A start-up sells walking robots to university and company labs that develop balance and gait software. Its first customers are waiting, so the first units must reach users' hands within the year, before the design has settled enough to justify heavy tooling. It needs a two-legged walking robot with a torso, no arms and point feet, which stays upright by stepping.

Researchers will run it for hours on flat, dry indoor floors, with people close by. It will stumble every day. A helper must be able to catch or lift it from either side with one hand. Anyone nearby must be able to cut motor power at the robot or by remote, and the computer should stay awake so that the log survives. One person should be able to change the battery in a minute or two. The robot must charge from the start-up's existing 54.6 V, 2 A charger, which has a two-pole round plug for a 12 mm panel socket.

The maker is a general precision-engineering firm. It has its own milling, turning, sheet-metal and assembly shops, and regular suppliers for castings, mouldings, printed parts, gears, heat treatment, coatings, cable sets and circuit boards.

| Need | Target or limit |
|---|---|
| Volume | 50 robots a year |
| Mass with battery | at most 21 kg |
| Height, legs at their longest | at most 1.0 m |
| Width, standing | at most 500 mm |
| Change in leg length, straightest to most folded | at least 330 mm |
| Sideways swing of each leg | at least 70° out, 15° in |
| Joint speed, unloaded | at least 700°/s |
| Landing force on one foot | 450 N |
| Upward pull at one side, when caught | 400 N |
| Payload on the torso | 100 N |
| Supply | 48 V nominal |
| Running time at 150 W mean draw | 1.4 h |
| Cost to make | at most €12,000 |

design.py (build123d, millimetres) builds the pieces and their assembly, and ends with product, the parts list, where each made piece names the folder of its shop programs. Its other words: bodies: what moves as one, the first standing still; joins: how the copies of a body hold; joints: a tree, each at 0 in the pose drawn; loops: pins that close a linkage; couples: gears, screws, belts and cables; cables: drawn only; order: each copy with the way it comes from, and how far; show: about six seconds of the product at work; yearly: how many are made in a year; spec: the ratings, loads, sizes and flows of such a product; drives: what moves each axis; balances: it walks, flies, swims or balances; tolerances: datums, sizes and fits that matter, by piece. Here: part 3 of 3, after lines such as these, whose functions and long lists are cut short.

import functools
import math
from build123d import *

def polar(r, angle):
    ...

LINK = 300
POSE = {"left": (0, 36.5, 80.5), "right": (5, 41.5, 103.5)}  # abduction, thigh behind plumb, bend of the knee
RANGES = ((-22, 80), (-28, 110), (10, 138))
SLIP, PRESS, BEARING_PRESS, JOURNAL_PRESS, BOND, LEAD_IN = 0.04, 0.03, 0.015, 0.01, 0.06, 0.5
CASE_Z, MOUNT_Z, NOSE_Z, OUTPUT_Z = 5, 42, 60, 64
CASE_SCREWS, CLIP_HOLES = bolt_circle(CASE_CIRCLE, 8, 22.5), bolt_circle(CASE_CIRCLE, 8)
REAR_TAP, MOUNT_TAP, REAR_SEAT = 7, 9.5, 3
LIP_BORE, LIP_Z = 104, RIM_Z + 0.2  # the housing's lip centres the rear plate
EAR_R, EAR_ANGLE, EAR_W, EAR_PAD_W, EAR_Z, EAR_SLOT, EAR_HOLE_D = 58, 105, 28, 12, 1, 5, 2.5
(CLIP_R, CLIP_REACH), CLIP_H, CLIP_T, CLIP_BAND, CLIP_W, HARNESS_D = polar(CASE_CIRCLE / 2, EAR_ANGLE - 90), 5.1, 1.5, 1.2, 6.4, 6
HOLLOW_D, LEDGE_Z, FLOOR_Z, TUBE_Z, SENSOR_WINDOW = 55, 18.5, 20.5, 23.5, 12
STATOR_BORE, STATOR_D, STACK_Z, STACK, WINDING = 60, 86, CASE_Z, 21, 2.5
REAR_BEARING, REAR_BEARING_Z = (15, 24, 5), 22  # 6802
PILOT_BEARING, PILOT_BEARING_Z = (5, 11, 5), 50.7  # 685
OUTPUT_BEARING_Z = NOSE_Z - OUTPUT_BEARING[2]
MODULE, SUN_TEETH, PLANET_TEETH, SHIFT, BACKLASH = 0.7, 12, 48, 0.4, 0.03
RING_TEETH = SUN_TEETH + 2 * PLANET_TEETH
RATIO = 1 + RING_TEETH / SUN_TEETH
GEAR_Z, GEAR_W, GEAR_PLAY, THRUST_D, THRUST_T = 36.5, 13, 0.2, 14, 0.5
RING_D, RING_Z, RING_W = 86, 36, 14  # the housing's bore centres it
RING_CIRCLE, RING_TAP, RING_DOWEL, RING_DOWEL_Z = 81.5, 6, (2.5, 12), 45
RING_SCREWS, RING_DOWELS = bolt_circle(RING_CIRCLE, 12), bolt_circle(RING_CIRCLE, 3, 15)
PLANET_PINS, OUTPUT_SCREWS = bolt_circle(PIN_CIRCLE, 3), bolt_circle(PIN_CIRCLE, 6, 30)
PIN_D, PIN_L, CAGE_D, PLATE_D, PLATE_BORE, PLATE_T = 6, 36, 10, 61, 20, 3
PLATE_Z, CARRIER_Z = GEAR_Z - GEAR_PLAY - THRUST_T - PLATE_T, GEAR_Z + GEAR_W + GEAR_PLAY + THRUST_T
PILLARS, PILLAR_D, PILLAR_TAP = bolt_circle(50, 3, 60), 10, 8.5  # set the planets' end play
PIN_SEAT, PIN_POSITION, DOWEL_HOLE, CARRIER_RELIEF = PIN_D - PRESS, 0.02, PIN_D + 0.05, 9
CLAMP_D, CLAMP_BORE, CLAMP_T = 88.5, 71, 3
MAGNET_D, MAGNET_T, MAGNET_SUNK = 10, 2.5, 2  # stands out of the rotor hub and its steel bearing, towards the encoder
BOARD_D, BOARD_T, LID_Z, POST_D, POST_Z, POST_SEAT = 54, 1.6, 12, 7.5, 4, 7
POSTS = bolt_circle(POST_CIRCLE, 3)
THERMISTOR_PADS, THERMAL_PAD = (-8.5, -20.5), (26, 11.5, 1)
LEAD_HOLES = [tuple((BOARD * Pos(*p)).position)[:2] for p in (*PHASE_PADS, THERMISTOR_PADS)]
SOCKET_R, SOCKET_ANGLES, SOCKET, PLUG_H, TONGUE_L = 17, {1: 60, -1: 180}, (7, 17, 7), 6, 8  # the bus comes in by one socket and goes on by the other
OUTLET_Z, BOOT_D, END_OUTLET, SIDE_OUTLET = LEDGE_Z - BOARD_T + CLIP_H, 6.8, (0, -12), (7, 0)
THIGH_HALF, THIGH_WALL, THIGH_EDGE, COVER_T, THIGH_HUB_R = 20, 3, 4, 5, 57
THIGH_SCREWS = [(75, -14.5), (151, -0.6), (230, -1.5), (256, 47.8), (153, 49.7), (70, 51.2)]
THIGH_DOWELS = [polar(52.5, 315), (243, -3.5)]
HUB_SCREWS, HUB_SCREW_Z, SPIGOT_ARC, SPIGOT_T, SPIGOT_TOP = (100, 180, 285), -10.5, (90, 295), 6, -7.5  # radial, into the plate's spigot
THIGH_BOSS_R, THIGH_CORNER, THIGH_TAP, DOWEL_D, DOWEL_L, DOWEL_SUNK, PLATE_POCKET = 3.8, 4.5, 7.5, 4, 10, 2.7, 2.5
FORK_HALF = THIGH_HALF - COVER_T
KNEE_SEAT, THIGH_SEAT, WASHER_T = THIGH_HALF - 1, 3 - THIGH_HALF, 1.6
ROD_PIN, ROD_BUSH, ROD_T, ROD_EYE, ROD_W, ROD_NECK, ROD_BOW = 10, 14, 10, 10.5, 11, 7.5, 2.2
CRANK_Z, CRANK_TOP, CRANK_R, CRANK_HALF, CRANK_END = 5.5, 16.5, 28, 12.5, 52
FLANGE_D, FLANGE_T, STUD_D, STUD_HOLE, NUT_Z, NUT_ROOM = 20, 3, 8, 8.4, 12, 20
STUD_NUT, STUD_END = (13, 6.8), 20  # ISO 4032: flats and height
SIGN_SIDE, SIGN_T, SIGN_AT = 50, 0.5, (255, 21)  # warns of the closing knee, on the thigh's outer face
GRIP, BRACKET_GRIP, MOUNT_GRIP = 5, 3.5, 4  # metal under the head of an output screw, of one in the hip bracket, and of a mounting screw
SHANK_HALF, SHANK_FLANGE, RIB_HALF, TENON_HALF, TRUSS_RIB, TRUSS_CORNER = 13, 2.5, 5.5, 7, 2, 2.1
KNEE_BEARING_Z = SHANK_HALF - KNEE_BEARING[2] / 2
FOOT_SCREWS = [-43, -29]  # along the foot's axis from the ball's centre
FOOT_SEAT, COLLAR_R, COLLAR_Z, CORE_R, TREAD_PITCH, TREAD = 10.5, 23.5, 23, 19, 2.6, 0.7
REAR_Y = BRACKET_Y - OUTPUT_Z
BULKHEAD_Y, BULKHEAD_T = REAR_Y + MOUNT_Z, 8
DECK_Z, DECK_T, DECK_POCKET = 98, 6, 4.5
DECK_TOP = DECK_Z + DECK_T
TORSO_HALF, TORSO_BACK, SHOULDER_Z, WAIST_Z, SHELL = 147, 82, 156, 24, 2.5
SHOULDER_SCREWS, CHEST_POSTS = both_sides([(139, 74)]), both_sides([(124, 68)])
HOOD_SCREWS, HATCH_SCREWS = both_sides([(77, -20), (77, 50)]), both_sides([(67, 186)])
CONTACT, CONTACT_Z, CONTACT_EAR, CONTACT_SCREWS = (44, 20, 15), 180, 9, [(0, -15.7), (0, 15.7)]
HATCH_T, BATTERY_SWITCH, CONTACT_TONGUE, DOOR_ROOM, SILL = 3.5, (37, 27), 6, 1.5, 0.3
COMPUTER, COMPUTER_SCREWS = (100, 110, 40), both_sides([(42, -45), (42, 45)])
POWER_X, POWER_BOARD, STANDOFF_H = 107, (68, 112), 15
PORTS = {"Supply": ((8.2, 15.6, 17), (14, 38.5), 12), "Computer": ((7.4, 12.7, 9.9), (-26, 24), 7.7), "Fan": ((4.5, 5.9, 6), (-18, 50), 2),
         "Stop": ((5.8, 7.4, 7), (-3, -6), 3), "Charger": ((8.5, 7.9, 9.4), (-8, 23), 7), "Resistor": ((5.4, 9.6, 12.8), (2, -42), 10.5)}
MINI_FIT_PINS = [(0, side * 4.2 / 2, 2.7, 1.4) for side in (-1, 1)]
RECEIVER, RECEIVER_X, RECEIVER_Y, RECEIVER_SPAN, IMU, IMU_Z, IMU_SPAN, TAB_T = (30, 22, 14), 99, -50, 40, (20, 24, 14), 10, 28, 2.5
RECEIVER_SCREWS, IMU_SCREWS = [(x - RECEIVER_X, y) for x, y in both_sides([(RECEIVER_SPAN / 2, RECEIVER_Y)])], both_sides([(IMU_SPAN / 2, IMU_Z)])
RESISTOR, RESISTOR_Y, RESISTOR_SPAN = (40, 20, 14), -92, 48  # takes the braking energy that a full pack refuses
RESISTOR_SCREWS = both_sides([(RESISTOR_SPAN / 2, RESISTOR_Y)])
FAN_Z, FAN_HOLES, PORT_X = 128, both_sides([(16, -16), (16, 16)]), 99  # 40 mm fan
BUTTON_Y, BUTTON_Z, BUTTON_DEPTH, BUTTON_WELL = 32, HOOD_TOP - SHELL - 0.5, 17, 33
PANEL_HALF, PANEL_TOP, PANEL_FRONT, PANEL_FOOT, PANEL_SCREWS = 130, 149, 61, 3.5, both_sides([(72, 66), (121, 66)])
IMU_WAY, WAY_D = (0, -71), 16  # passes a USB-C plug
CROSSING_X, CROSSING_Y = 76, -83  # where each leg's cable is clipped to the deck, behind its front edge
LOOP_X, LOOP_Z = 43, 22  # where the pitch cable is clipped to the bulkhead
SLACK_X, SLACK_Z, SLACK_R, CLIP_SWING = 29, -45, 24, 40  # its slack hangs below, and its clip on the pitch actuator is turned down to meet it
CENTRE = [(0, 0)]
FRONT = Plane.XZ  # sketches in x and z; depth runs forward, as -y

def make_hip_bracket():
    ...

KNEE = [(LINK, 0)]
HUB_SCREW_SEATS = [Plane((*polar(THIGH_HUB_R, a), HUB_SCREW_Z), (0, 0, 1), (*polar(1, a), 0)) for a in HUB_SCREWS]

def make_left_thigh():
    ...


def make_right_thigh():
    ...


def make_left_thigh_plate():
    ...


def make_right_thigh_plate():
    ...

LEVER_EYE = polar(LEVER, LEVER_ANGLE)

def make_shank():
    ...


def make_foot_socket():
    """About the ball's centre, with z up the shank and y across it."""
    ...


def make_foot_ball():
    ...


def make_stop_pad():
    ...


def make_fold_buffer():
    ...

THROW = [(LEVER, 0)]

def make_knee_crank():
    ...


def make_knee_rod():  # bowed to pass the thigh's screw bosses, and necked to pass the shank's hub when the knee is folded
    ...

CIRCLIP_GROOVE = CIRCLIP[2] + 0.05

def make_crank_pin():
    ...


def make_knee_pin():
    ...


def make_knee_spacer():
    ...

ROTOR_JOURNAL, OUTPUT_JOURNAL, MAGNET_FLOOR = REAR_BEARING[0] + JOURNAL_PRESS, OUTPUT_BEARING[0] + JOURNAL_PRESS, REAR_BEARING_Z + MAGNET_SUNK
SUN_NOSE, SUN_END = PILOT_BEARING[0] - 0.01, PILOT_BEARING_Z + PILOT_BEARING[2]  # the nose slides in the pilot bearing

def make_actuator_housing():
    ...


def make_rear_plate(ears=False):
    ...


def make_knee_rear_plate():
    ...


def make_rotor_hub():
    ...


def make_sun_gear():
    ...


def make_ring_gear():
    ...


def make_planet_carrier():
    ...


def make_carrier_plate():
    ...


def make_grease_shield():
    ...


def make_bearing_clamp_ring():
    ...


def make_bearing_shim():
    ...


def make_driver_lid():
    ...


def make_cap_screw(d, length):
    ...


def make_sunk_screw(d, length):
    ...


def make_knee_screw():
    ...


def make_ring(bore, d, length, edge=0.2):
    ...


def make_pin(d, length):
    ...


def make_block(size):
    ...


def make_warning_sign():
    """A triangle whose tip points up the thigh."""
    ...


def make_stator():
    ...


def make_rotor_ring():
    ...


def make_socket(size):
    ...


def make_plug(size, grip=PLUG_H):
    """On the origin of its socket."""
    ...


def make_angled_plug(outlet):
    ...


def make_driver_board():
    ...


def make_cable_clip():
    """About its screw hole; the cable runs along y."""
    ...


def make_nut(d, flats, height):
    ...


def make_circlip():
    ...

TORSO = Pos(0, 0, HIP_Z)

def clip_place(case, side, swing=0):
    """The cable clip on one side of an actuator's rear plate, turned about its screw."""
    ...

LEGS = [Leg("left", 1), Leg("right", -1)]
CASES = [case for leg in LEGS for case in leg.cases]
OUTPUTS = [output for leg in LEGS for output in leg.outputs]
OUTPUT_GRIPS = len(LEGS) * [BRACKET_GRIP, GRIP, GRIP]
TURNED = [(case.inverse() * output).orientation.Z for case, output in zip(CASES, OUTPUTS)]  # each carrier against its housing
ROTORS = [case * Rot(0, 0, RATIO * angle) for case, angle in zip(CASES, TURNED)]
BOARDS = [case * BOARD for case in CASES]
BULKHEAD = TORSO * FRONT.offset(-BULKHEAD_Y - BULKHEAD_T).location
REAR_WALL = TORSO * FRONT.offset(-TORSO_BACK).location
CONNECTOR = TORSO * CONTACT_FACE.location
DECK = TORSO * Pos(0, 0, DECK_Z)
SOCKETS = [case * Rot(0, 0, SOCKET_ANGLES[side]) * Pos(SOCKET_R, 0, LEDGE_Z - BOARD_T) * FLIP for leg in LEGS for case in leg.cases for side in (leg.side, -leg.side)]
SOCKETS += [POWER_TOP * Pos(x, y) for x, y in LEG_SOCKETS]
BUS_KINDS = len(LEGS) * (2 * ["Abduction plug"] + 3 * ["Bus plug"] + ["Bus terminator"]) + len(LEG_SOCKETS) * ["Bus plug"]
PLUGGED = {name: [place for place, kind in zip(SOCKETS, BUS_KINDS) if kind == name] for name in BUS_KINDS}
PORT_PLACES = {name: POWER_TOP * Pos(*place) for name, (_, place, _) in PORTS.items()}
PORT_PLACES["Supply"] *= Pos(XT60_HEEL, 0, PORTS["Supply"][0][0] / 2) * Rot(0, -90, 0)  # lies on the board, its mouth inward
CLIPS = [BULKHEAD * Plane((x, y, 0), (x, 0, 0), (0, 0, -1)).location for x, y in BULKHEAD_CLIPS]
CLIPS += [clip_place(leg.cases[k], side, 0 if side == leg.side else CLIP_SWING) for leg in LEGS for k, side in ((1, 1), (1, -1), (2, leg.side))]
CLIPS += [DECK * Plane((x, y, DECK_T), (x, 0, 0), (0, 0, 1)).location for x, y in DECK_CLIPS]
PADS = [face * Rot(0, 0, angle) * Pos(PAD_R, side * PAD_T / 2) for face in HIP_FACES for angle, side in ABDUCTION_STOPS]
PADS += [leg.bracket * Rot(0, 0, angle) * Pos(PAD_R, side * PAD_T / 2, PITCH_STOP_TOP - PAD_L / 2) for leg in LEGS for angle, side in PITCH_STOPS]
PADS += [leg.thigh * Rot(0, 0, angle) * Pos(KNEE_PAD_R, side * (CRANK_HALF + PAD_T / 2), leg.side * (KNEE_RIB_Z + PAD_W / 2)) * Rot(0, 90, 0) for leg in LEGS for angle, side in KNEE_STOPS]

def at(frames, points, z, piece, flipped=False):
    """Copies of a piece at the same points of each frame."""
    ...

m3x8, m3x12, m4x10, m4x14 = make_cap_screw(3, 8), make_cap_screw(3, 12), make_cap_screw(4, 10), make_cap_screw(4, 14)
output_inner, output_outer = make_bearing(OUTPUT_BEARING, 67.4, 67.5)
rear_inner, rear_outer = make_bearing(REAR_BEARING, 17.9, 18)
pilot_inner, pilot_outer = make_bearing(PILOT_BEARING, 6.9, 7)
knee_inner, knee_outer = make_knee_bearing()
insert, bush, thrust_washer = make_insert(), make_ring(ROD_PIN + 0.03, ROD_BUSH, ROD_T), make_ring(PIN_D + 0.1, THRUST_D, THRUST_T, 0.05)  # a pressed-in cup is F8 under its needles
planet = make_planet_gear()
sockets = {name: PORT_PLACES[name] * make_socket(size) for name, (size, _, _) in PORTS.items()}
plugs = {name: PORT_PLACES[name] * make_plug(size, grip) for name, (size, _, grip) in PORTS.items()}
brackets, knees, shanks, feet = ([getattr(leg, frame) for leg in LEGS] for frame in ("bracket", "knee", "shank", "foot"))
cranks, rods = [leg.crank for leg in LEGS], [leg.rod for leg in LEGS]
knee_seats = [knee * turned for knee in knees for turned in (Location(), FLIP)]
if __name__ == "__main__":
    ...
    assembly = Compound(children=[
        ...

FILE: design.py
        *at([BULKHEAD], IMU_SCREWS, -TAB_T, m3x8, True),  # Unit screw
        *at([CONNECTOR], CONTACT_SCREWS, CONTACT_EAR + TAB_T, m3x8),  # Unit screw
        *at([DECK], RESISTOR_SCREWS, DECK_T + TAB_T, m3x8),  # Unit screw
        *at([DECK], PANEL_SCREWS, DECK_T + PANEL_FOOT, m3x8),  # Panel screw
        *at([DECK], SHOULDER_SCREWS, DECK_T / 2, m3x8, True),  # Shoulder screw
        *at([BULKHEAD], CHEST_POSTS, 0, m3x12, True),  # Chest screw
        *at([TORSO], HOOD_SCREWS, SHOULDER_Z - SHELL, m3x8, True),  # Hood screw
        *at([REAR_WALL], HATCH_SCREWS, -HATCH_T, m3x8, True),  # Hatch screw
        *at([DECK], SHOULDER_SCREWS, DECK_T, insert, True),  # Insert
        *at([BULKHEAD], CHEST_POSTS, BULKHEAD_T, insert, True),  # Insert
        *at([TORSO], HOOD_SCREWS, SHOULDER_Z, insert, True),  # Insert
        *at([REAR_WALL], HATCH_SCREWS, 0, insert, True),  # Insert
        *at([CONNECTOR], CONTACT_SCREWS, CONTACT_EAR, insert),  # Insert
        *at(CASES, CENTRE, 0, make_actuator_housing()),  # Actuator housing
        *at([case for leg in LEGS for case in leg.cases[:2]], CENTRE, 0, make_rear_plate()),  # Rear plate
        *at([leg.cases[2] for leg in LEGS], CENTRE, 0, make_knee_rear_plate()),  # Knee rear plate
        *at(CASES, CENTRE, 0, make_stator()),  # Stator
        *at(ROTORS, CENTRE, 0, make_rotor_ring()),  # Rotor
        *at(ROTORS, CENTRE, 0, make_rotor_hub()),  # Rotor hub
        *at(ROTORS, CENTRE, 0, make_sun_gear()),  # Sun gear
        *[output * Pos(x, y) * Rot(0, 0, (180 - RING_TEETH * angle) / PLANET_TEETH) * planet for output, angle in zip(OUTPUTS, TURNED) for x, y in PLANET_PINS],  # Planet gear
        *at(CASES, CENTRE, 0, make_ring_gear()),  # Ring gear
        *at(CASES, RING_DOWELS, RING_DOWEL_Z, make_pin(*RING_DOWEL)),  # Ring gear dowel
        *at(OUTPUTS, CENTRE, 0, make_planet_carrier()),  # Planet carrier
        *at(OUTPUTS, CENTRE, 0, make_carrier_plate()),  # Carrier plate
        *at(OUTPUTS, PLANET_PINS, PLATE_Z, make_pin(PIN_D, PIN_L)),  # Planet pin
        *at(OUTPUTS, PLANET_PINS, GEAR_Z, make_ring(PIN_D, CAGE_D, GEAR_W)),  # Needle cage
        *[output * Pos(x, y, z) * thrust_washer for output in OUTPUTS for z in (PLATE_Z + PLATE_T, CARRIER_Z - THRUST_T) for x, y in PLANET_PINS],  # Thrust washer
        *at(OUTPUTS, PILLARS, PLATE_Z, make_sunk_screw(3, 25), True),  # Carrier screw
        *at(CASES, CENTRE, 0, make_grease_shield()),  # Grease shield
        *at(OUTPUTS, CENTRE, NOSE_Z, make_bearing_shim()),  # Bearing shim
        *at(CASES, CENTRE, 0, make_bearing_clamp_ring()),  # Bearing clamp ring
        *at(CASES, CENTRE, OUTPUT_BEARING_Z, output_inner),  # Output bearing inner ring
        *at(CASES, CENTRE, OUTPUT_BEARING_Z, output_outer),  # Output bearing outer ring
        *at(CASES, CENTRE, REAR_BEARING_Z, rear_inner),  # Rotor bearing inner ring
        *at(CASES, CENTRE, REAR_BEARING_Z, rear_outer),  # Rotor bearing outer ring
        *at(CASES, CENTRE, PILOT_BEARING_Z, pilot_inner),  # Pilot bearing inner ring
        *at(CASES, CENTRE, PILOT_BEARING_Z, pilot_outer),  # Pilot bearing outer ring
        *at(CASES, CENTRE, MAGNET_FLOOR - MAGNET_T, make_pin(MAGNET_D, MAGNET_T)),  # Rotor encoder magnet
        *at(BOARDS, [(0, (SENSOR_WINDOW + THERMAL_PAD[1]) / 2)], LEDGE_Z - FLOOR_Z, make_block(THERMAL_PAD)),  # Thermal pad
        *at(BOARDS, CENTRE, 0, make_driver_board()),  # Driver board
        *at(CASES, CENTRE, 0, make_driver_lid()),  # Driver lid
        *at(CASES, POSTS, POST_SEAT, make_cap_screw(2.5, 16), True),  # Lid screw

        *at(CASES, CASE_SCREWS, REAR_SEAT, m3x8, True),  # Case screw
        *at(CASES, RING_SCREWS, NOSE_Z + CLAMP_T, make_sunk_screw(2.5, 18)),  # Ring gear screw
        *at(CASES, CASE_SCREWS, MOUNT_Z + MOUNT_GRIP, make_cap_screw(4, 12)),  # Mounting screw
        *at([output * Pos(0, 0, grip) for output, grip in zip(OUTPUTS, OUTPUT_GRIPS)], OUTPUT_SCREWS, OUTPUT_Z, make_cap_screw(5, 16)),  # Output screw
        *at(SOCKETS, CENTRE, 0, make_socket(SOCKET)),  # Bus socket
        *at(PLUGGED["Bus plug"], CENTRE, 0, make_angled_plug(END_OUTLET)),  # Bus plug
        *at(PLUGGED["Abduction plug"], CENTRE, 0, make_angled_plug(SIDE_OUTLET)),  # Abduction plug
        *at(PLUGGED["Bus terminator"], CENTRE, 0, make_plug(SOCKET)),  # Bus terminator
        sockets["Supply"],  # Supply socket-1
        plugs["Supply"],  # Supply plug-1
        sockets["Computer"],  # Computer socket-1
        plugs["Computer"],  # Computer plug-1
        sockets["Fan"],  # Fan socket-1
        plugs["Fan"],  # Fan plug-1
        sockets["Stop"],  # Stop socket-1
        plugs["Stop"],  # Stop plug-1
        sockets["Charger"],  # Charger socket-1
        plugs["Charger"],  # Charger plug-1
        sockets["Resistor"],  # Resistor socket-1
        plugs["Resistor"],  # Resistor plug-1
        *at(brackets, CENTRE, 0, make_hip_bracket()),  # Hip bracket
        LEGS[0].thigh * make_left_thigh(),  # Left thigh-1
        LEGS[1].thigh * make_right_thigh(),  # Right thigh-1
        LEGS[0].thigh * make_left_thigh_plate(),  # Left thigh plate-1
        LEGS[1].thigh * make_right_thigh_plate(),  # Right thigh plate-1
        *at([frame for leg in LEGS for frame in leg.on_thigh(THIGH_SCREWS, THIGH_SEAT)], CENTRE, 0, m3x8, True),  # Thigh screw
        *at([leg.thigh * Pos(0, 0, (leg.side - 1) * HUB_SCREW_Z) * seat.location for leg in LEGS for seat in HUB_SCREW_SEATS], CENTRE, 0, make_sunk_screw(3, 8)),  # Hub screw
        *at([frame for leg in LEGS for frame in leg.on_thigh(THIGH_DOWELS, THIGH_TAP - FORK_HALF)], CENTRE, -DOWEL_L, make_pin(DOWEL_D, DOWEL_L)),  # Thigh dowel
        *at(PADS, CENTRE, 0, make_stop_pad()),  # Stop pad
        *at([leg.thigh for leg in LEGS], CENTRE, 0, make_fold_buffer()),  # Fold buffer
        *at([frame for leg in LEGS for frame in leg.on_thigh([SIGN_AT], THIGH_HALF)], CENTRE, 0, make_warning_sign()),  # Warning sign
        *at(CLIPS, CENTRE, 0, make_cable_clip()),  # Cable clip
        *at(CLIPS, CENTRE, CLIP_T, make_cap_screw(3, 6)),  # Clip screw
        *at(cranks, CENTRE, 0, make_knee_crank()),  # Knee crank
        *at(cranks, THROW, 0, make_crank_pin()),  # Crank pin
        *at(cranks, THROW, NUT_Z, make_nut(STUD_D, *STUD_NUT)),  # Crank pin nut
        *at(cranks, THROW, -CRANK_Z - CIRCLIP_GROOVE, make_circlip()),  # Crank pin circlip
        *at(rods, CENTRE, 0, make_knee_rod()),  # Knee rod
        *at(rods, CENTRE + KNEE, -ROD_T / 2, bush),  # Rod needle bearing
        *at(shanks, CENTRE, 0, make_shank()),  # Shank
        *at(shanks, [LEVER_EYE], -SHANK_HALF, make_pin(ROD_PIN, 2 * SHANK_HALF)),  # Lever pin
        *at(knee_seats, CENTRE, KNEE_BEARING_Z, knee_inner),  # Knee bearing inner ring
        *at(knee_seats, CENTRE, KNEE_BEARING_Z, knee_outer),  # Knee bearing outer ring
        *at(knees, CENTRE, 0, make_knee_spacer()),  # Knee spacer
        *at(knees, CENTRE, 0, make_knee_pin()),  # Knee pin
        *at(knees, CENTRE, KNEE_SEAT, make_ring(8.4, 16, WASHER_T, 0.1)),  # Knee washer
        *at(knees, CENTRE, KNEE_SEAT + WASHER_T, make_knee_screw()),  # Knee screw
        *at(feet, CENTRE, 0, make_foot_socket()),  # Foot socket
        *at(feet, CENTRE, 0, make_foot_ball()),  # Foot ball
        *at([foot * Rot(0, 0, a) * FRONT.location for foot in feet for a in (0, 180)], [(0, -s) for s in FOOT_SCREWS], FOOT_SEAT, m4x10),  # Foot screw
    ])


# Product

ANODISED, PAINT, STEEL = "#929292 anodised aluminium", "#8e8e8e paint", "steel"
AL6061, AL7075, GEAR_STEEL, TOUGH_STEEL = "aluminium 6061-T6", "aluminium 7075-T6", "case-hardening steel 16MnCr5", "alloy steel 42CrMo4"
MADE = [
    (AL6061, ANODISED, ["Bulkhead", "Side plate", "Front plate", "Rear plate", "Knee rear plate", "Grease shield"]),
    (AL7075, ANODISED, ["Deck", "Guard rail", "Actuator housing", "Rotor hub", "Planet carrier", "Carrier plate", "Bearing clamp ring", "Hip bracket", "Left thigh", "Right thigh",
                        "Left thigh plate", "Right thigh plate", "Knee crank", "Knee rod", "Shank"]),
    ("PA12", PAINT, ["Shoulder cover", "Rear panel", "Chest shield", "Hood", "Battery hatch"]),
    ("PA12", "#8e8e8e plastic", ["Battery tray", "Driver lid", "Foot socket"]),
    (GEAR_STEEL, STEEL, ["Sun gear", "Planet gear", "Crank pin"]),
    (TOUGH_STEEL, STEEL, ["Ring gear"]),
    ("stainless steel 303", "stainless steel", ["Knee pin", "Knee spacer"]),
    ("stainless spring steel 301", "stainless steel", ["Bearing shim"]),
    ("TPU", "#8a8a8a rubber", ["Stop pad", "Fold buffer"]),  # 95 Shore A
    ("rubber NR", "#8a8a8a rubber", ["Foot ball"]),
    ("FR4", "green", ["Driver board", "Power board"]),
]
STANDARD = {
    "ISO4762 M2.5x16": ["Lid screw"], "ISO4762 M3x6": ["Clip screw"], "ISO4762 M3x8": ["Case screw", "Thigh screw", "Unit screw", "Panel screw", "Shoulder screw", "Hood screw", "Hatch screw"], "ISO4762 M3x12": ["Computer screw", "Chest screw"],
    "ISO4762 M4x8": ["Shield screw"], "ISO4762 M4x10": ["Tray screw", "Foot screw"], "ISO4762 M4x12": ["Mounting screw"], "ISO4762 M4x14": ["Frame screw"], "ISO4762 M5x14": ["Rail screw"], "ISO4762 M5x16": ["Output screw"],
    "ISO10642 M2.5x18": ["Ring gear screw"], "ISO10642 M3x25": ["Carrier screw"], "ISO10642 M3x8": ["Hub screw"], "ISO7380 M8x12": ["Knee screw"], "ISO7089 M8": ["Knee washer"], "TAPPING 2.9x9.5": ["Fan screw"], "INSERT M3x6": ["Insert"],
    "ISO4035 M16x1": ["Stop button nut"], "ISO4035 M12x1": ["Charging port nut"], "MAGNET 10x2.5": ["Rotor encoder magnet"],  # the magnet is poled across its diameter
    "ISO4032 M8": ["Crank pin nut"], "DIN6799 8": ["Crank pin circlip"], "ISO2338 2.5x12": ["Ring gear dowel"], "ISO2338 4x10": ["Thigh dowel"],
    "BEARING 6802": ["Rotor bearing inner ring", "Rotor bearing outer ring"], "BEARING 685": ["Pilot bearing inner ring", "Pilot bearing outer ring"],
}


def unit(name, material, finish, grams, threads=()):
    return {"bought": name, "material": material, "finish": finish, "grams": grams, **({"threads": list(threads)} if threads else {})}


def thread(d, pitch, point, z0, z1, male=False):
    return {"male": male, "d": d, "pitch": pitch, "from": [*point, z0], "to": [*point, z1]}


MOTOR = "frameless outer-rotor motor 93 x 27, stack 86 x 21, 36 slots, 42 poles, 48 V, 3.2 N m rated, 8.5 N m peak, with a 10k thermistor in the winding"
ROLLERS = "crossed roller bearing CRBS 608 V UU, 60 x 76 x 8, full complement, sealed"
SPHERICAL = "spherical plain bearing GE 12 C, 12 x 22 x 10, PTFE lined"
UNITS = {
    "Stator": unit(MOTOR, "electrical steel M270-35A", "copper", 430),
    "Rotor": unit(MOTOR, "steel", "blackened steel", 160),
    "Output bearing inner ring": unit(ROLLERS, "bearing steel 100Cr6", STEEL, 43),
    "Output bearing outer ring": unit(ROLLERS, "bearing steel 100Cr6", STEEL, 55),
    "Knee bearing inner ring": unit(SPHERICAL, "bearing steel 100Cr6", STEEL, 9),
    "Knee bearing outer ring": unit(SPHERICAL, "steel", STEEL, 7),
    "Needle cage": unit("needle roller bearing cage K6x10x13", "bearing steel 100Cr6", STEEL, 2),
    "Thrust washer": unit("hardened and ground thrust washer 6 x 14 x 0.5, 58 HRC", "bearing steel 100Cr6", STEEL, 0.5),
    "Rod needle bearing": unit("drawn cup needle roller bearing HN1010, full complement", "bearing steel 100Cr6", STEEL, 4.6),
    "Planet pin": unit("hardened and ground dowel pin DIN 6325 6 m6 x 36, 60 HRC", "bearing steel 100Cr6", STEEL, 8),
    "Lever pin": unit("hardened and ground bearing pin 10 h5 x 26, 60 HRC", "bearing steel 100Cr6", STEEL, 16),
    "Cable clip": unit("P-clip for 6 mm cable, M3", "PA6", "#8e8e8e plastic", 0.5),
    "Thermal pad": unit("self-adhesive thermal pad, 26 x 11.5 x 1.25, 6 W/mK", "silicone", "blue rubber", 1),
    "Battery foam": unit("self-adhesive EPDM foam strip, 10 x 7, 80 long", "foam", "black rubber", 0.8),
    "Warning sign": unit("self-adhesive aluminium warning sign ISO 7010 W024, crushing of hands, 50 a side", AL6061, "yellow paint", 1.5),
    "Grommet": unit("split cable grommet, 4 bore, for a 16 hole in a 6 panel", "rubber EPDM", "black rubber", 2.5),
    "Motor relay": unit("board relay with arc magnet, one make contact, breaks 60 V DC 40 A, coil 12 V 1.5 W", "PBT-GF30", "black plastic", 35),
    "Battery": unit("lithium-ion battery pack 48 V 5 Ah 240 Wh, 60 A peak, with protection, thermistor and on-off switch", "ABS", "black plastic", 1700),
    "Battery connector": unit("blind-mate battery connector, 60 V 60 A", "PA6", "black plastic", 18),
    "Computer": unit("embedded computer 12 V 10 W with CAN FD, USB and two switching outputs under a watchdog", AL6061, "black paint", 550, [thread(3, 0.5, p, 0, 8) for p in COMPUTER_SCREWS]),
    "Inertial unit": unit("six-axis inertial sensor (IMU), USB 5 V 0.3 W", AL6061, "orange paint", 12),
    "Radio receiver": unit("2.4 GHz remote control receiver, USB 5 V 0.3 W", "ABS", "black plastic", 15),
    "Fan": unit("fan 40 x 40 x 10, 12 V 1 W", "PBT-GF30", "black plastic", 14),
    "Stop button": unit("emergency stop button 16 mm, short body, latching, normally closed, 60 V 1 A", "PA6", "red plastic", 20, [thread(16, 1, (0, 0), 0, -14, True)]),
    "Charging port": unit("panel socket GX12, two poles, 60 V 5 A", "zinc", "nickel", 10, [thread(12, 1, (0, 0), 0, -11, True)]),
    "Standoff": unit("hexagon standoff M3 x 15, male and female", "brass C360", "nickel", 3, [thread(3, 0.5, (0, 0), 0, -6, True), thread(3, 0.5, (0, 0), STANDOFF_H, STANDOFF_H - 8)]),
    "Dump resistor": unit("aluminium-cased wirewound resistor 4.7 ohm, 25 W, 100 J a pulse, with flying leads", AL6061, "aluminium", 25),
    "Bus socket": unit("board socket XT30 (2+4), power, logic feed and CAN, 30 A", "PA6", "dark grey plastic", 2),
    "Bus plug": unit("moulded right-angle cable plug XT30 (2+4), outlet at the end, 30 A", "PA6", "grey plastic", 5),
    "Abduction plug": unit("moulded right-angle cable plug XT30 (2+4), outlet at the side, 30 A", "PA6", "grey plastic", 5),
    "Supply socket": unit("right-angle board socket XT60PW, 60 A", "PA6", "yellow plastic", 5),
    "Supply plug": unit("cable plug XT60, 60 A", "PA6", "yellow plastic", 4),
    "Bus terminator": unit("blind plug XT30 (2+4) with 120 ohm across its CAN pins", "PA6", "grey plastic", 2),
    **{f"{name} {half}": unit(f"{word} {half} {kind}", "PA6", colour, grams) for word, half in (("board", "socket"), ("cable", "plug")) for name, kind, colour, grams in (
        ("Computer", "Micro-Fit 3.0, six poles, 5 A", "black plastic", 1), ("Fan", "JST PH, two poles, 2 A", "white plastic", 0.2),
        ("Stop", "JST XH, two poles, 3 A", "white plastic", 0.3), ("Charger", "JST VH, two poles, 10 A", "white plastic", 0.8),
        ("Resistor", "Mini-Fit Plus, two poles, 13 A", "white plastic", 1.2))},
}


def point(frame, x=0, y=0, z=0):
    return [round(v, 4) for v in (frame * Pos(x, y, z)).position]


def way(frame, x=0, y=0, z=1):
    return [round(v, 6) for v in ((frame * Pos(x, y, z)).position - frame.position).normalized()]


def batch(name, index, count=1):
    """The copies of a piece that belong to the joint or leg of that index."""
    return [f"{name}-{index * count + k + 1}" for k in range(count)]


def run(name, first, last):
    return [f"{name}-{k}" for k in range(first, last + 1)]


def put(copies, direction, travel):
    return {"put": [copies] if isinstance(copies, str) else copies, "from": direction, "travel": travel}


def cable(d, finish, stations):
    """Stations are (body, frame, point, direction), each in its own frame."""
    return {"d": d, "finish": finish, "through": [[body, point(frame, *spot), way(frame, *direction)] for body, frame, spot, direction in stations]}


bodies, joins, joints, couples, drives, loops, cables, order = {"torso": []}, [], [], [], [], [], [], []
UP, DOWN, FORE, AFT, LEFT, RIGHT = [0, 0, 1], [0, 0, -1], [0, -1, 0], [0, 1, 0], [1, 0, 0], [-1, 0, 0]
BUS_PLUGS = [f"{kind}-{BUS_KINDS[:k + 1].count(kind)}" for k, kind in enumerate(BUS_KINDS)]


def add_actuator(index, axis, joint, clips):
    """Bodies, joins, gear train and assembly of the actuator that drives one axis."""
    case, output, fixed, moved = CASES[index], OUTPUTS[index], joint["on"], joint["moves"]
    clip_screws = [clip.replace("Cable clip", "Clip screw") for clip in clips]
    front, rear = way(case), way(case, z=-1)
    plate = f"Knee rear plate-{index // 3 + 1}" if index % 3 == 2 else f"Rear plate-{index - index // 3 + 1}"
    planets, pins, cages, dowels, carrier_screws = (batch(name, index, 3) for name in ("Planet gear", "Planet pin", "Needle cage", "Ring gear dowel", "Carrier screw"))
    washers, sockets, ring_screws = batch("Thrust washer", index, 6), batch("Bus socket", index, 2), batch("Ring gear screw", index, len(RING_SCREWS))
    plugs = BUS_PLUGS[2 * index:2 * index + 2]

    def own(*names):
        return [f"{name}-{index + 1}" for name in names]

    def rings(name):
        return own(f"{name} inner ring", f"{name} outer ring")

    bodies[fixed] += [plate, *own("Actuator housing", "Stator", "Ring gear", "Grease shield", "Bearing clamp ring", "Output bearing outer ring", "Rotor bearing outer ring", "Thermal pad", "Driver board", "Driver lid"),
                      *batch("Lid screw", index, 3), *batch("Case screw", index, 8), *ring_screws, *batch("Mounting screw", index, 8), *dowels, *sockets, *plugs, *clips, *clip_screws]
    bodies[moved] += [*own("Planet carrier", "Carrier plate", "Output bearing inner ring", "Bearing shim", "Pilot bearing outer ring"), *pins, *washers, *carrier_screws, *batch("Output screw", index, 6)]
    bodies[f"{axis} rotor"] = own("Rotor", "Rotor hub", "Sun gear", "Rotor bearing inner ring", "Pilot bearing inner ring", "Rotor encoder magnet")
    joints.append({"name": f"{axis} rotor", "type": "hinge", "on": fixed, "moves": f"{axis} rotor", "at": point(case, z=REAR_BEARING_Z), "axis": joint["axis"]})
    couples.append({"follows": f"{axis} rotor", "drive": joint["name"], "ratio": RATIO, "between": [*own("Sun gear"), planets[0]], "planet": True})
    for k, spot in enumerate(PLANET_PINS):
        name = f"{axis} planet {k + 1}"
        bodies[name] = [planets[k], cages[k]]
        joints.append({"name": name, "type": "hinge", "on": moved, "moves": name, "at": point(output, *spot, GEAR_Z + GEAR_W / 2), "axis": joint["axis"]})
        couples.append({"follows": name, "drive": joint["name"], "ratio": -RING_TEETH / PLANET_TEETH, "between": [planets[k], *own("Ring gear")], "planet": True})
    # 3.2 and 8.5 N m through 10:1 at 95%; the speed is that without load
    drives.append({"joint": axis, "by": own("Stator", "Rotor"), "rated": 30, "peak": 80, "speed": 860, "brake": False})
    joins.extend([*own(a, b), kind] for a, b, kind in (
        ("Rotor", "Rotor hub", "glue"), ("Sun gear", "Rotor hub", "press"), ("Rotor encoder magnet", "Rotor hub", "glue"), ("Rotor bearing inner ring", "Rotor hub", "press"),
        ("Pilot bearing outer ring", "Planet carrier", "press"), ("Output bearing inner ring", "Planet carrier", "press"),
        ("Grease shield", "Actuator housing", "glue")))
    joins.extend(join for socket, plug in zip(sockets, plugs) for join in ([socket, *own("Driver board"), "solder"], [plug, socket, "press"]))
    joins.extend([*own(name), plate, kind] for name, kind in (("Stator", "glue"), ("Rotor bearing outer ring", "press"), ("Thermal pad", "glue")))
    joins.extend([pin, seat, "press"] for pin in pins for seat in own("Planet carrier", "Carrier plate"))
    joins.extend([dowel, seat, "press"] for dowel in dowels for seat in own("Actuator housing", "Ring gear"))
    order.extend([
        {"group": f"{axis} planet set", "steps": [{"put": own("Carrier plate")}, put(pins, front, 20), put(washers[:3], front, 40), put(cages, front, 40), put(planets, front, 40), put(washers[3:], front, 25)]},
        {"group": f"{axis} carrier", "steps": [{"put": own("Planet carrier")}, put(rings("Pilot bearing"), rear, 25), put(f"@{axis} planet set", rear, 25), put(carrier_screws, rear, 30)]},
        {"group": f"{axis} rotor set", "steps": [{"put": own("Rotor hub")}, put(own("Sun gear"), front, 20), put(rings("Rotor bearing"), rear, 15), put(own("Rotor encoder magnet"), rear, 10), put(own("Rotor"), rear, 20)]},
        # The rear plate is warmed to 90 C, so that the rotor's bearing drops into its seat with no force on the balls
        {"group": f"{axis} motor", "steps": [{"put": [plate]}, put(own("Stator"), front, 30), put(f"@{axis} rotor set", front, 30)]},
        {"group": f"{axis} driver", "steps": [{"put": own("Driver board")}, put(sockets, rear, 10)]},
        {"group": f"{axis} actuator", "steps": [
            {"put": own("Actuator housing")}, put(own("Ring gear"), rear, 50), put(dowels, front, 20), put(rings("Output bearing"), front, 15), put(own("Bearing clamp ring"), front, 10), put(ring_screws, front, 25),
            put(f"@{axis} carrier", rear, 70), put(own("Grease shield"), rear, 35), put(f"@{axis} motor", rear, 55), put(batch("Case screw", index, 8), rear, 20), put(own("Thermal pad"), rear, 30),
            put(f"@{axis} driver", rear, 30), put(own("Driver lid"), rear, 30), put(batch("Lid screw", index, 3), rear, 35), put(own("Bearing shim"), front, 15),
            *[put(copy, rear, 15) for copy in clips + clip_screws]]}])


def add_leg(index, leg):
    """Bodies, axes, joins and sub-assemblies of one leg."""
    hip, thigh, crank, rod, shank = (f"{leg.name} {link}" for link in ("hip", "thigh", "crank", "rod", "shank"))
    shell, plate = f"{leg.name.title()} thigh-1", f"{leg.name.title()} thigh plate-1"
    across, out, inward = way(leg.thigh), way(leg.knee), way(leg.knee, z=-1)
    dowels, bushes = batch("Thigh dowel", index, 2), batch("Rod needle bearing", index, 2)
    inner, outer = batch("Knee bearing inner ring", index, 2), batch("Knee bearing outer ring", index, 2)
    pitch_pads, knee_pads, foot_screws = batch("Stop pad", 2 + index, 2), batch("Stop pad", 4 + index, 2), batch("Foot screw", index, 4)

    def own(*names):
        return [f"{name}-{index + 1}" for name in names]

    bodies.update({hip: [*own("Hip bracket"), *pitch_pads],
                   thigh: [shell, plate, *own("Knee pin", "Knee spacer", "Knee washer", "Knee screw", "Fold buffer", "Warning sign"), *batch("Thigh screw", index, len(THIGH_SCREWS)), *batch("Hub screw", index, 3), *dowels, *knee_pads, *inner],
                   crank: own("Knee crank", "Crank pin", "Crank pin nut", "Crank pin circlip"), rod: [*own("Knee rod"), *bushes],
                   shank: [*own("Shank", "Lever pin", "Foot socket", "Foot ball"), *outer, *foot_screws]})
    ranges = [[low - now, high - now] for (low, high), now in zip(RANGES, POSE[leg.name])]
    abduction = {"name": f"{leg.name} hip abduction", "type": "hinge", "on": "torso", "moves": hip, "at": point(leg.cases[0], z=OUTPUT_Z), "axis": [0, -leg.side, 0], "range": ranges[0]}
    pitch = {"name": f"{leg.name} hip pitch", "type": "hinge", "on": hip, "moves": thigh, "at": point(leg.cases[1], z=OUTPUT_Z), "axis": across, "range": ranges[1]}
    knee = {"name": f"{leg.name} knee", "type": "hinge", "on": thigh, "moves": shank, "at": point(leg.knee), "axis": way(leg.thigh, z=-1), "range": ranges[2]}
    throw = {"name": f"{leg.name} knee crank", "type": "hinge", "on": thigh, "moves": crank, "at": point(leg.cases[2], z=OUTPUT_Z), "axis": knee["axis"]}
    joints.extend([abduction, pitch, knee, throw, {"name": f"{leg.name} rod end", "type": "hinge", "on": crank, "moves": rod, "at": point(leg.rod), "axis": across}])
    loops.append({"between": [rod, shank], "at": point(leg.rod, LINK), "axis": across})
    clips = run("Cable clip", 3 * index + 3, 3 * index + 5)
    # The knee's motor turns the crank, and the rod passes that on one to one; its drive is listed at the knee itself
    for k, (axis, joint, held) in enumerate(((abduction, abduction, []), (pitch, pitch, clips[:2]), (knee, throw, clips[2:]))):
        add_actuator(3 * index + k, axis["name"], joint, held)
    for copies, seat, kind in ((pitch_pads, "Hip bracket", "glue"), (bushes, "Knee rod", "press"), (outer + own("Lever pin"), "Shank", "press"),
                               (own("Crank pin"), "Knee crank", "press"), (own("Foot ball"), "Foot socket", "glue")):
        joins.extend([copy, *own(seat), kind] for copy in copies)
    joins.extend([[dowel, shell, "press"] for dowel in dowels] + [[pad, shell, "glue"] for pad in knee_pads + own("Fold buffer", "Warning sign")])
    order.extend([
        {"group": f"{leg.name} bracket", "steps": [{"put": own("Hip bracket")}, put(pitch_pads, out, 15)]},
        {"group": f"{leg.name} crank set", "steps": [{"put": own("Knee crank")}, put(own("Crank pin"), inward, 15), put(own("Crank pin nut"), out, 15)]},
        {"group": f"{leg.name} rod set", "steps": [{"put": own("Knee rod")}, put(bushes, out, 15)]},
        {"group": f"{leg.name} lower leg", "steps": [
            {"put": own("Shank")}, put([inner[0], outer[0]], out, 15), put(own("Knee spacer"), inward, 25), put([inner[1], outer[1]], inward, 15),
            put(f"@{leg.name} rod set", way(leg.thigh, 0, 1, 0), 40), put(own("Lever pin"), out, 30), put(own("Foot socket"), way(leg.foot, z=-1), 40),
            put(foot_screws[:2], way(leg.foot, 0, -1, 0), 30), put(foot_screws[2:], way(leg.foot, 0, 1, 0), 30), put(own("Foot ball"), way(leg.foot, z=-1), 50)]},
        {"group": f"{leg.name} leg", "steps": [
            {"put": [shell]}, put(dowels, inward, 15), put(knee_pads + own("Fold buffer"), inward, 35), put(own("Warning sign"), out, 15),
            put(f"@{knee['name']} actuator", out, 35), put(batch("Mounting screw", 3 * index + 2, 8), inward, 70),
            put(f"@{leg.name} crank set", inward, 45), put(batch("Output screw", 3 * index + 2, 6), inward, 50), put(f"@{leg.name} lower leg", inward, 50),
            {"put": own("Crank pin circlip"), "path": [[14 * v for v in way(leg.crank, -1, 0, 0)], [30 * v for v in inward]]}]}])


def leg_mounting(index, leg):
    """The steps that put one leg on its abduction actuator."""
    out, inward = way(leg.knee), way(leg.knee, z=-1)
    return [put(f"@{leg.name} bracket", AFT, 20), put(batch("Output screw", 3 * index, 6), AFT, 25),
            {"put": [f"@{leg.name} hip pitch actuator"], "path": [[27.2 * v for v in inward], [0, 130, 0]]}, put(batch("Mounting screw", 3 * index + 1, 8), out, 30),
            put(f"{leg.name.title()} thigh plate-1", out, 100), put(batch("Output screw", 3 * index + 1, 6), out, 25),
            put(f"@{leg.name} leg", out, 100), put(batch("Thigh screw", index, len(THIGH_SCREWS)), inward, 12),
            *[put(screw, way(leg.thigh, *polar(1, a), 0), 15) for screw, a in zip(batch("Hub screw", index, 3), HUB_SCREWS)],
            put(batch("Knee pin", index), inward, 45), put(batch("Knee washer", index), out, 10), put(batch("Knee screw", index), out, 20)]


def leg_plugging(index, leg):
    """The steps that plug one leg's cables in; the pitch actuator is reached from below, between the hips."""
    abduction, pitch, knee = (BUS_PLUGS[6 * index + k:6 * index + k + 2] for k in (0, 2, 4))
    between = [[20 * v for v in way(leg.knee, z=-1)], [0, 0, -90]]
    return [put(abduction, FORE, 30), *[{"put": [plug], "path": between} for plug in pitch], put(knee, way(leg.knee), 25)]


for index, leg in enumerate(LEGS):
    add_leg(index, leg)

joins += [[pad, "Bulkhead-1", "glue"] for pad in run("Stop pad", 1, 4)] + [[foam, "Battery hatch-1", "glue"] for foam in run("Battery foam", 1, 2)]
joins += [["Grommet-1", "Deck-1", "snap"], ["Battery-1", "Battery tray-1", "snap"]]
# The inserts are knurled and melted in, which holds far more than a press fit
joins += [[insert, cover, "press"] for cover, first, last in (("Shoulder cover-1", 1, 4), ("Hood-1", 5, 10), ("Battery tray-1", 11, 12)) for insert in run("Insert", first, last)]
POWER_OUTLETS = [*(f"{name} socket-1" for name in PORTS), *run("Bus socket", 13, 14)]
POWER_PLUGS = [*(f"{name} plug-1" for name in PORTS), *BUS_PLUGS[-2:]]
joins += [[name, "Power board-1", "solder"] for name in (*POWER_OUTLETS, "Motor relay-1")]
joins += [[*pair, "press"] for pair in zip(POWER_PLUGS, POWER_OUTLETS)]  # plugs hold by their sprung contacts

order += [
    {"group": "power", "steps": [{"put": ["Power board-1"]}, put([*POWER_OUTLETS, "Motor relay-1"], UP, 15)]},
    {"group": "deck", "steps": [{"put": ["Deck-1"]}, put("Grommet-1", UP, 15), put("Computer-1", UP, 10), put(run("Computer screw", 1, 4), DOWN, 20)]},
    {"group": "tray", "steps": [{"put": ["Battery tray-1"]}, put(run("Insert", 11, 12), FORE, 15), put("Battery connector-1", FORE, 15), put(run("Unit screw", 9, 10), FORE, 15),
                                put("Stop button-1", UP, 25), put("Stop button nut-1", DOWN, 145)]},
    {"group": "hood", "steps": [{"put": ["Hood-1"]}, put(run("Insert", 5, 8), DOWN, 15), put(run("Insert", 9, 10), AFT, 15)]},
    {"group": "top", "steps": [{"put": ["Shoulder cover-1"]}, put(run("Insert", 1, 2), DOWN, 15), put(run("Insert", 3, 4), AFT, 15), put("@hood", UP, 80), put(run("Hood screw", 1, 4), DOWN, 15)]},
    {"group": "panel", "steps": [{"put": ["Rear panel-1"]}, put("Fan-1", FORE, 25), put(run("Fan screw", 1, 4), AFT, 15),
                                 put("Charging port-1", AFT, 45), put("Charging port nut-1", FORE, 35)]},
    {"group": "hatch", "steps": [{"put": ["Battery hatch-1"]}, put(run("Battery foam", 1, 2), FORE, 15)]},
    {"put": ["Bulkhead-1"]}, put(run("Stop pad", 1, 4), AFT, 15), put(run("Cable clip", 1, 2), AFT, 10), put(run("Clip screw", 1, 2), AFT, 15),
    put(run("Side plate", 1, 2), FORE, 10), put(run("Frame screw", 1, 6), AFT, 20),
    put("Inertial unit-1", AFT, 10), put(run("Unit screw", 7, 8), AFT, 15),
    *[step for index, leg in enumerate(LEGS) for step in (put(f"@{leg.name} hip abduction actuator", FORE, 35), put(batch("Mounting screw", 3 * index, 8), AFT, 30))],
    put("Front plate-1", FORE, 10), put(run("Frame screw", 15, 18), FORE, 20),
    *[step for steps in (leg_mounting, leg_plugging) for index, leg in enumerate(LEGS) for step in steps(index, leg)],
    put("@deck", UP, 10), put(run("Frame screw", 7, 14), UP, 20), put(run("Guard rail", 1, 2), UP, 10), put(run("Rail screw", 1, 6), UP, 20),
    put(run("Standoff", 1, 4), UP, 15), put("@power", UP, 15), put(["Radio receiver-1", "Dump resistor-1"], UP, 15), put(run("Unit screw", 1, 6) + run("Unit screw", 11, 12), UP, 15),
    put(run("Cable clip", 9, 10), UP, 15), put(run("Clip screw", 9, 10), UP, 15), put("@panel", UP, 50), put(run("Panel screw", 1, 4), UP, 15),
    put("@tray", UP, 60), put(run("Tray screw", 1, 4), UP, 20), {"put": POWER_PLUGS[:1], "path": [[-TONGUE_L - 1, 0, 0], [0, 0, 40]]}, put(POWER_PLUGS[1:], UP, 20),
    put("@top", UP, 220), put(run("Shoulder screw", 1, 2), DOWN, 20), put(run("Chest screw", 1, 2), AFT, 20),
    put("Chest shield-1", FORE, 70), put(run("Shield screw", 1, 5), FORE, 20), put("Battery-1", AFT, 160), put("@hatch", AFT, 15), put(run("Hatch screw", 1, 2), AFT, 15),
]

# Supply rails
#   Battery, 48 V (54.6 V full), 60 A peak: two 4 mm2 leads from the battery connector to the power board, through its 30 A fuse.
#   Charger, 54.6 V, 2 A: from the port by a JST VH plug on the power board, through a 3 A fuse and a diode that keeps the port's pins dead.
#   Motor rail, 48 V, 16 A steady, 40 A peak: through a relay and a soft-start transistor switch in series, both fed by one self-holding stop loop.
#     The loop runs through the stop button (JST XH) and holds only under the computer's permit output, which drops at the remote's stop key, when the radio link is lost, or by the watchdog.
#     The transistors are then off in 3 ms and the relay opens after them. Closing the loop restarts nothing: that takes a pulse on the start output, at the remote's start key.
#     Each leg takes 20 A at most, through one XT30 (2+4) plug and one cable: 2 x 1.5 mm2 ETFE cores of 2.1, a 0.14 mm2 logic core and a twisted CAN FD pair in a 6 mm PUR sheath.
#     A comparator switches the dump resistor (Mini-Fit) across this rail at 57.8 V and off at 56.5 V: 12 A, 700 W, against 610 W and 20 J in a landing from 0.1 m.
#   Drivers' logic feed, 48 V, 0.1 A: from ahead of the relay through a 0.5 A fuse. It reaches no bridge. In a stop the drivers keep their angles,
#     report the fallen rail on the bus, and brake their joints on the shorted windings.
#   Two logic rails, 12 V, 1 A each, from 100 V converters on the power board: 0.9 A for the computer (Micro-Fit); 0.2 A for fan (JST PH), relay and comparator.
#   USB, 5 V: from the computer to inertial unit and receiver.
# Each of the six motors hangs on its own driver board by three soldered phase leads, 12 A rated and 31 A peak, and by the twin lead of its thermistor.
#   The driver lowers its current from 110 C in the winding or 90 C at the bridge, and its braking from 60 V on the rail; it trips at 45 A. There are no brakes.
#   The encoder is a chip on that board, under the rotor's magnet. It repeats every 36 degrees of the joint, so the robot is switched on with its legs folded,
#   and each joint is then run onto its stop pad at a low current before it may walk.
# Supply and bus go from the power board to the abduction driver, on to the pitch driver and on to the knee driver, where a terminator plug ends the one line from knee to knee.
#   Each cable has a plug at both ends and is laid in whole: over the deck's front edge; through the bulkhead's window with a slack loop behind it; with a slack loop behind the hip.
SHEATH = "#6e6e6e rubber"


def laid(stations, body="torso", frame=TORSO, side=1):
    """Stations on one body, mirrored for the right side."""
    return [(body, frame, (side * p[0], *p[1:]), (side * d[0], *d[1:])) for p, d in stations]


def at_socket(index, body):
    """A cable's start, out of the boot of the plug in that bus socket."""
    outlet = END_OUTLET if BUS_KINDS[index] == "Bus plug" else SIDE_OUTLET
    return laid([((*outlet, OUTLET_Z), (*outlet, 0))], body, SOCKETS[index])


def through_clip(side, body, case, swing=0):
    """Outward through the clip on one side of an actuator's rear plate."""
    return laid([((CLIP_REACH, side * y, CLIP_H), (0, side, 0)) for y in (-CLIP_W / 2, CLIP_W / 2)], body, clip_place(case, side, swing))


def backward(stations):
    return [(*place, [-v for v in direction]) for *place, direction in reversed(stations)]


def at_port(name, along=0):
    """The end of a lead, along the axis into the back of its plug on the power board."""
    size, _, grip = PORTS[name]
    return laid([((0, along, size[2] + grip), DOWN)], frame=PORT_PLACES[name])


def battery_lead(y, z):
    """From the battery connector round the tray and down into the shoulder."""
    return [((CONTACT[0] / 2, -79, z), LEFT), ((48, -79, z), LEFT), ((63.5, -63.5, z), AFT), ((64, y - 18, z), AFT), ((64.5, y, SHOULDER_Z), DOWN), ((64.5, y, 139), DOWN), ((79, y, 124.7), LEFT)]


ACROSS_DECK = {"left": [], "right": [((58, -63, 137), (-1, 0, -0.25)), ((-54, -61.5, 112), (-1, 0, -0.15))]}
OVER_ABDUCTION = {"left": [((122, REAR_Y - CLIP_H, 43), (1, 0, -1))], "right": [((115, REAR_Y - CLIP_H, 43), (0.65, 0, -0.75))]}
for index, leg in enumerate(LEGS):
    side, hip, thigh, first = leg.side, f"{leg.name} hip", f"{leg.name} thigh", 6 * index
    loop_y, chest_y = BULKHEAD_Y + BULKHEAD_T + CLIP_H, REAR_Y - CLIP_H
    to_abduction = [((CROSSING_X, CROSSING_Y + CLIP_W / 2, DECK_TOP + CLIP_H), FORE), ((CROSSING_X, BULKHEAD_Y, DECK_TOP + CLIP_H), FORE), ((83, -118, 89), (0.35, -0.55, -0.75))]
    to_pitch = [((55, chest_y, 29), (-0.3, 0, 1)), ((47, -115, 53), (-0.15, 1, 0.1)), ((44, -98, 54), (-0.1, 1, 0)), ((LOOP_X, loop_y, 32), DOWN), ((LOOP_X, loop_y, 0), DOWN),
                *[((SLACK_X + x, loop_y, SLACK_Z + z), (z, 0, -x)) for x, z in (polar(SLACK_R, -angle) for angle in range(0, 181, 45))]]
    abduction_slack = [((-94, loop_y, -15), (0.3, 0, 1))]
    pitch_slack = [((-86, 67, 35), (0.3, 0, 0.95)), ((-70, 57, 56), (0.7, -0.6, 0.35))]
    over_thigh = [((*polar(67, 95), side * -32), (*polar(0.75, 5), side * 0.65)), ((*polar(67, 70), side * 12), (*polar(0.4, -10), side * 0.9))]
    round_knee = [((*polar(72, side * (EAR_ANGLE - 8)), 17), (*polar(0.6, side * (EAR_ANGLE + 82)), -0.8))]
    cables += [cable(HARNESS_D, SHEATH, stations) for stations in (
        at_socket(index - len(LEGS), "torso") + laid(ACROSS_DECK[leg.name]) + laid(to_abduction + OVER_ABDUCTION[leg.name], side=side) + backward(at_socket(first + 1, "torso")),
        at_socket(first, "torso") + laid(to_pitch, side=side) + laid(abduction_slack, hip, leg.hip, side) + backward(at_socket(first + 3, hip) + through_clip(-side, hip, leg.cases[1], CLIP_SWING)),
        at_socket(first + 2, hip) + through_clip(side, hip, leg.cases[1]) + laid(pitch_slack, hip, leg.hip, side) + laid(over_thigh, thigh, leg.thigh)
        + laid(round_knee, thigh, leg.cases[2]) + backward(at_socket(first + 4, thigh) + through_clip(side, thigh, leg.cases[2])))]
    for body, case in zip(("torso", hip, thigh), leg.cases):
        for (x, y), (d, finish) in zip(LEAD_HOLES, 3 * [(1.5, "copper")] + [(1.2, "white rubber")]):
            r = math.hypot(x, y)
            motor_lead = [((34, 0, STACK_Z + STACK + 1), RIGHT), ((r + 5, 0, STACK_Z + STACK + 0.5), (-1, 0, -0.2)), ((r, 0, FLOOR_Z), DOWN), ((r, 0, LEDGE_Z), DOWN)]
            cables.append(cable(d, finish, laid(motor_lead, body, case * Rot(0, 0, math.degrees(math.atan2(y, x))))))

for along, z, colour in ((-3.6, CONTACT_Z - 4, "red rubber"), (3.6, CONTACT_Z + 4, "black rubber")):
    y = PORTS["Supply"][1][1] + along
    cables.append(cable(4, colour, laid(battery_lead(y, z)) + at_port("Supply", along)))
to_stop = [((0, BUTTON_Y, BUTTON_Z - BUTTON_DEPTH), DOWN), ((7.5, BUTTON_Y, 220.5), LEFT), ((56, 22, 220.5), (1, -0.4, 0)), ((68.5, 10, 200), (0, -0.4, -1)), ((68.5, -6, 158), DOWN), ((80, -6, 145), LEFT), ((91, -6, 144), (1, 0, -0.15))]
to_resistor = [((RESISTOR[0] / 2, RESISTOR_Y, 114), LEFT), ((42, -83, 131), (0.55, 0.4, 0.7)), ((62, -60, 146), (0.62, 0.75, 0.22)), ((86, -42, 150.5), LEFT), ((102.5, -42, 150.5), LEFT)]

cables += [
    cable(3, "black rubber", laid([((PORT_X, TORSO_BACK - 16, FAN_Z), FORE), ((PORT_X, 51, 138), (0, -0.6, 0.8)), ((PORT_X, 34, 148), FORE)]) + at_port("Charger")),  # charging port
    cable(2.4, "yellow rubber", laid(to_stop) + at_port("Stop")),  # stop button
    cable(4, "black rubber", laid([((COMPUTER[0] / 2, 7, 125), LEFT), ((63, 7, 138), UP), ((72, 15.5, 150.5), (18, 17, 0))]) + at_port("Computer")),  # computer: 12 V, CAN FD, permit and start
    *[cable(1.4, colour, laid([((20, 74.5, FAN_Z), LEFT), ((50, 71, 132), (1, -0.4, 0.25)), ((82, 50, 136), (1, -0.3, 0))], frame=TORSO * Pos(0, y)) + at_port("Fan", y))
      for y, colour in ((-1, "red rubber"), (1, "black rubber"))],  # fan
    *[cable(2, "white rubber", laid(to_resistor, frame=TORSO * Pos(0, y)) + at_port("Resistor", y)) for _, y, _, _ in MINI_FIT_PINS],  # dump resistor
    cable(3, "black rubber", laid([((-RECEIVER_X, RECEIVER_Y + RECEIVER[1] / 2, 113), AFT), ((-COMPUTER[0] / 2, -15, 120), LEFT)])),  # receiver
    cable(3, "black rubber", laid([((0, -COMPUTER[1] / 2, 119), FORE), ((*IMU_WAY, DECK_TOP + 2), DOWN), ((0, -74, IMU_Z + IMU[1] / 2), DOWN)])),  # inertial unit
]


def stance(left, right, seconds):
    angles = {f"{name} {axis}": value - now for name, pose in (("left", left), ("right", right)) for axis, value, now in zip(("hip abduction", "hip pitch", "knee"), pose, POSE[name])}
    return {"move": angles, "seconds": seconds}


def registers(size, *places):
    """The tolerance of a turned piece's centring diameters, each (diameter, height)."""
    return {"general": "ISO 2768-mK", "features": [{"at": [d / 2, 0, z], "size": size} for d, z in places]}


product = {
    "name": "Point-foot biped walking robot",
    "yearly": 50,
    "pieces": {**{name: {"folder": name.lower().replace(" ", "_"), "material": material, "finish": finish} for material, finish, names in MADE for name in names},
               **{name: {"bought": size, **({"finish": "zinc steel"} if name.endswith("screw") else {})} for size, names in STANDARD.items() for name in names}, **UNITS},
    "bodies": bodies, "joins": joins, "joints": joints, "loops": loops, "couples": couples, "drives": drives, "cables": cables, "order": order,
    "balances": True,
    # The places of the planet pins decide how the planets share the load. Each plate is reamed through its carrier and each ring gear through its housing; they stay marked pairs.
    "tolerances": {"Planet carrier": {"general": "ISO 2768-mK", "datums": [[PLATE_BORE / 2, 0, CARRIER_Z], [OUTPUT_JOURNAL / 2, 0, (OUTPUT_BEARING_Z + NOSE_Z) / 2]],
                                      "features": [{"at": [x, y, NOSE_Z], "position": PIN_POSITION} for x, y in PLANET_PINS]},
                   "Actuator housing": registers("H7", (RING_D, RING_Z + RING_W / 2), (LIP_BORE, CASE_Z - 1)),
                   "Ring gear": registers("h7", (RING_D - SLIP, RING_Z + RING_W / 2)),
                   "Sun gear": registers("h6", (SUN_NOSE, (PILOT_BEARING_Z + SUN_END) / 2)),
                   **{plate: registers("h7", (LIP_BORE - SLIP, CASE_Z - 1)) for plate in ("Rear plate", "Knee rear plate")},
                   "together": [["Planet carrier", "Carrier plate"], ["Actuator housing", "Ring gear"]]},
    "show": [stance((0, 44, 76), (2, 8, 62), 0.8), stance((2, 62, 128), (0, 36, 80), 0.7), stance((2, 8, 62), (0, 50, 72), 0.8), stance((0, 36, 80), (2, 62, 128), 0.7),
             stance((0, 50, 72), (2, -12, 60), 0.8), stance((32, 50, 110), (0, 36, 80), 0.8), stance((0, 36, 80), (32, 60, 110), 0.9), stance(POSE["left"], POSE["right"], 0.7)],
    "spec": {"grams": 18500, "volts": 48, "watts": 150, "run_hours": 1.4,
             "loads": [{"on": "Foot ball-1", "newtons": 450, "way": UP},  # a landing at 2.5 times the weight; beyond 385 N the knee gives way at its peak torque
                       {"on": "Guard rail-1", "newtons": 400, "way": UP}, {"on": "Deck-1", "newtons": 100, "way": DOWN}]},
}
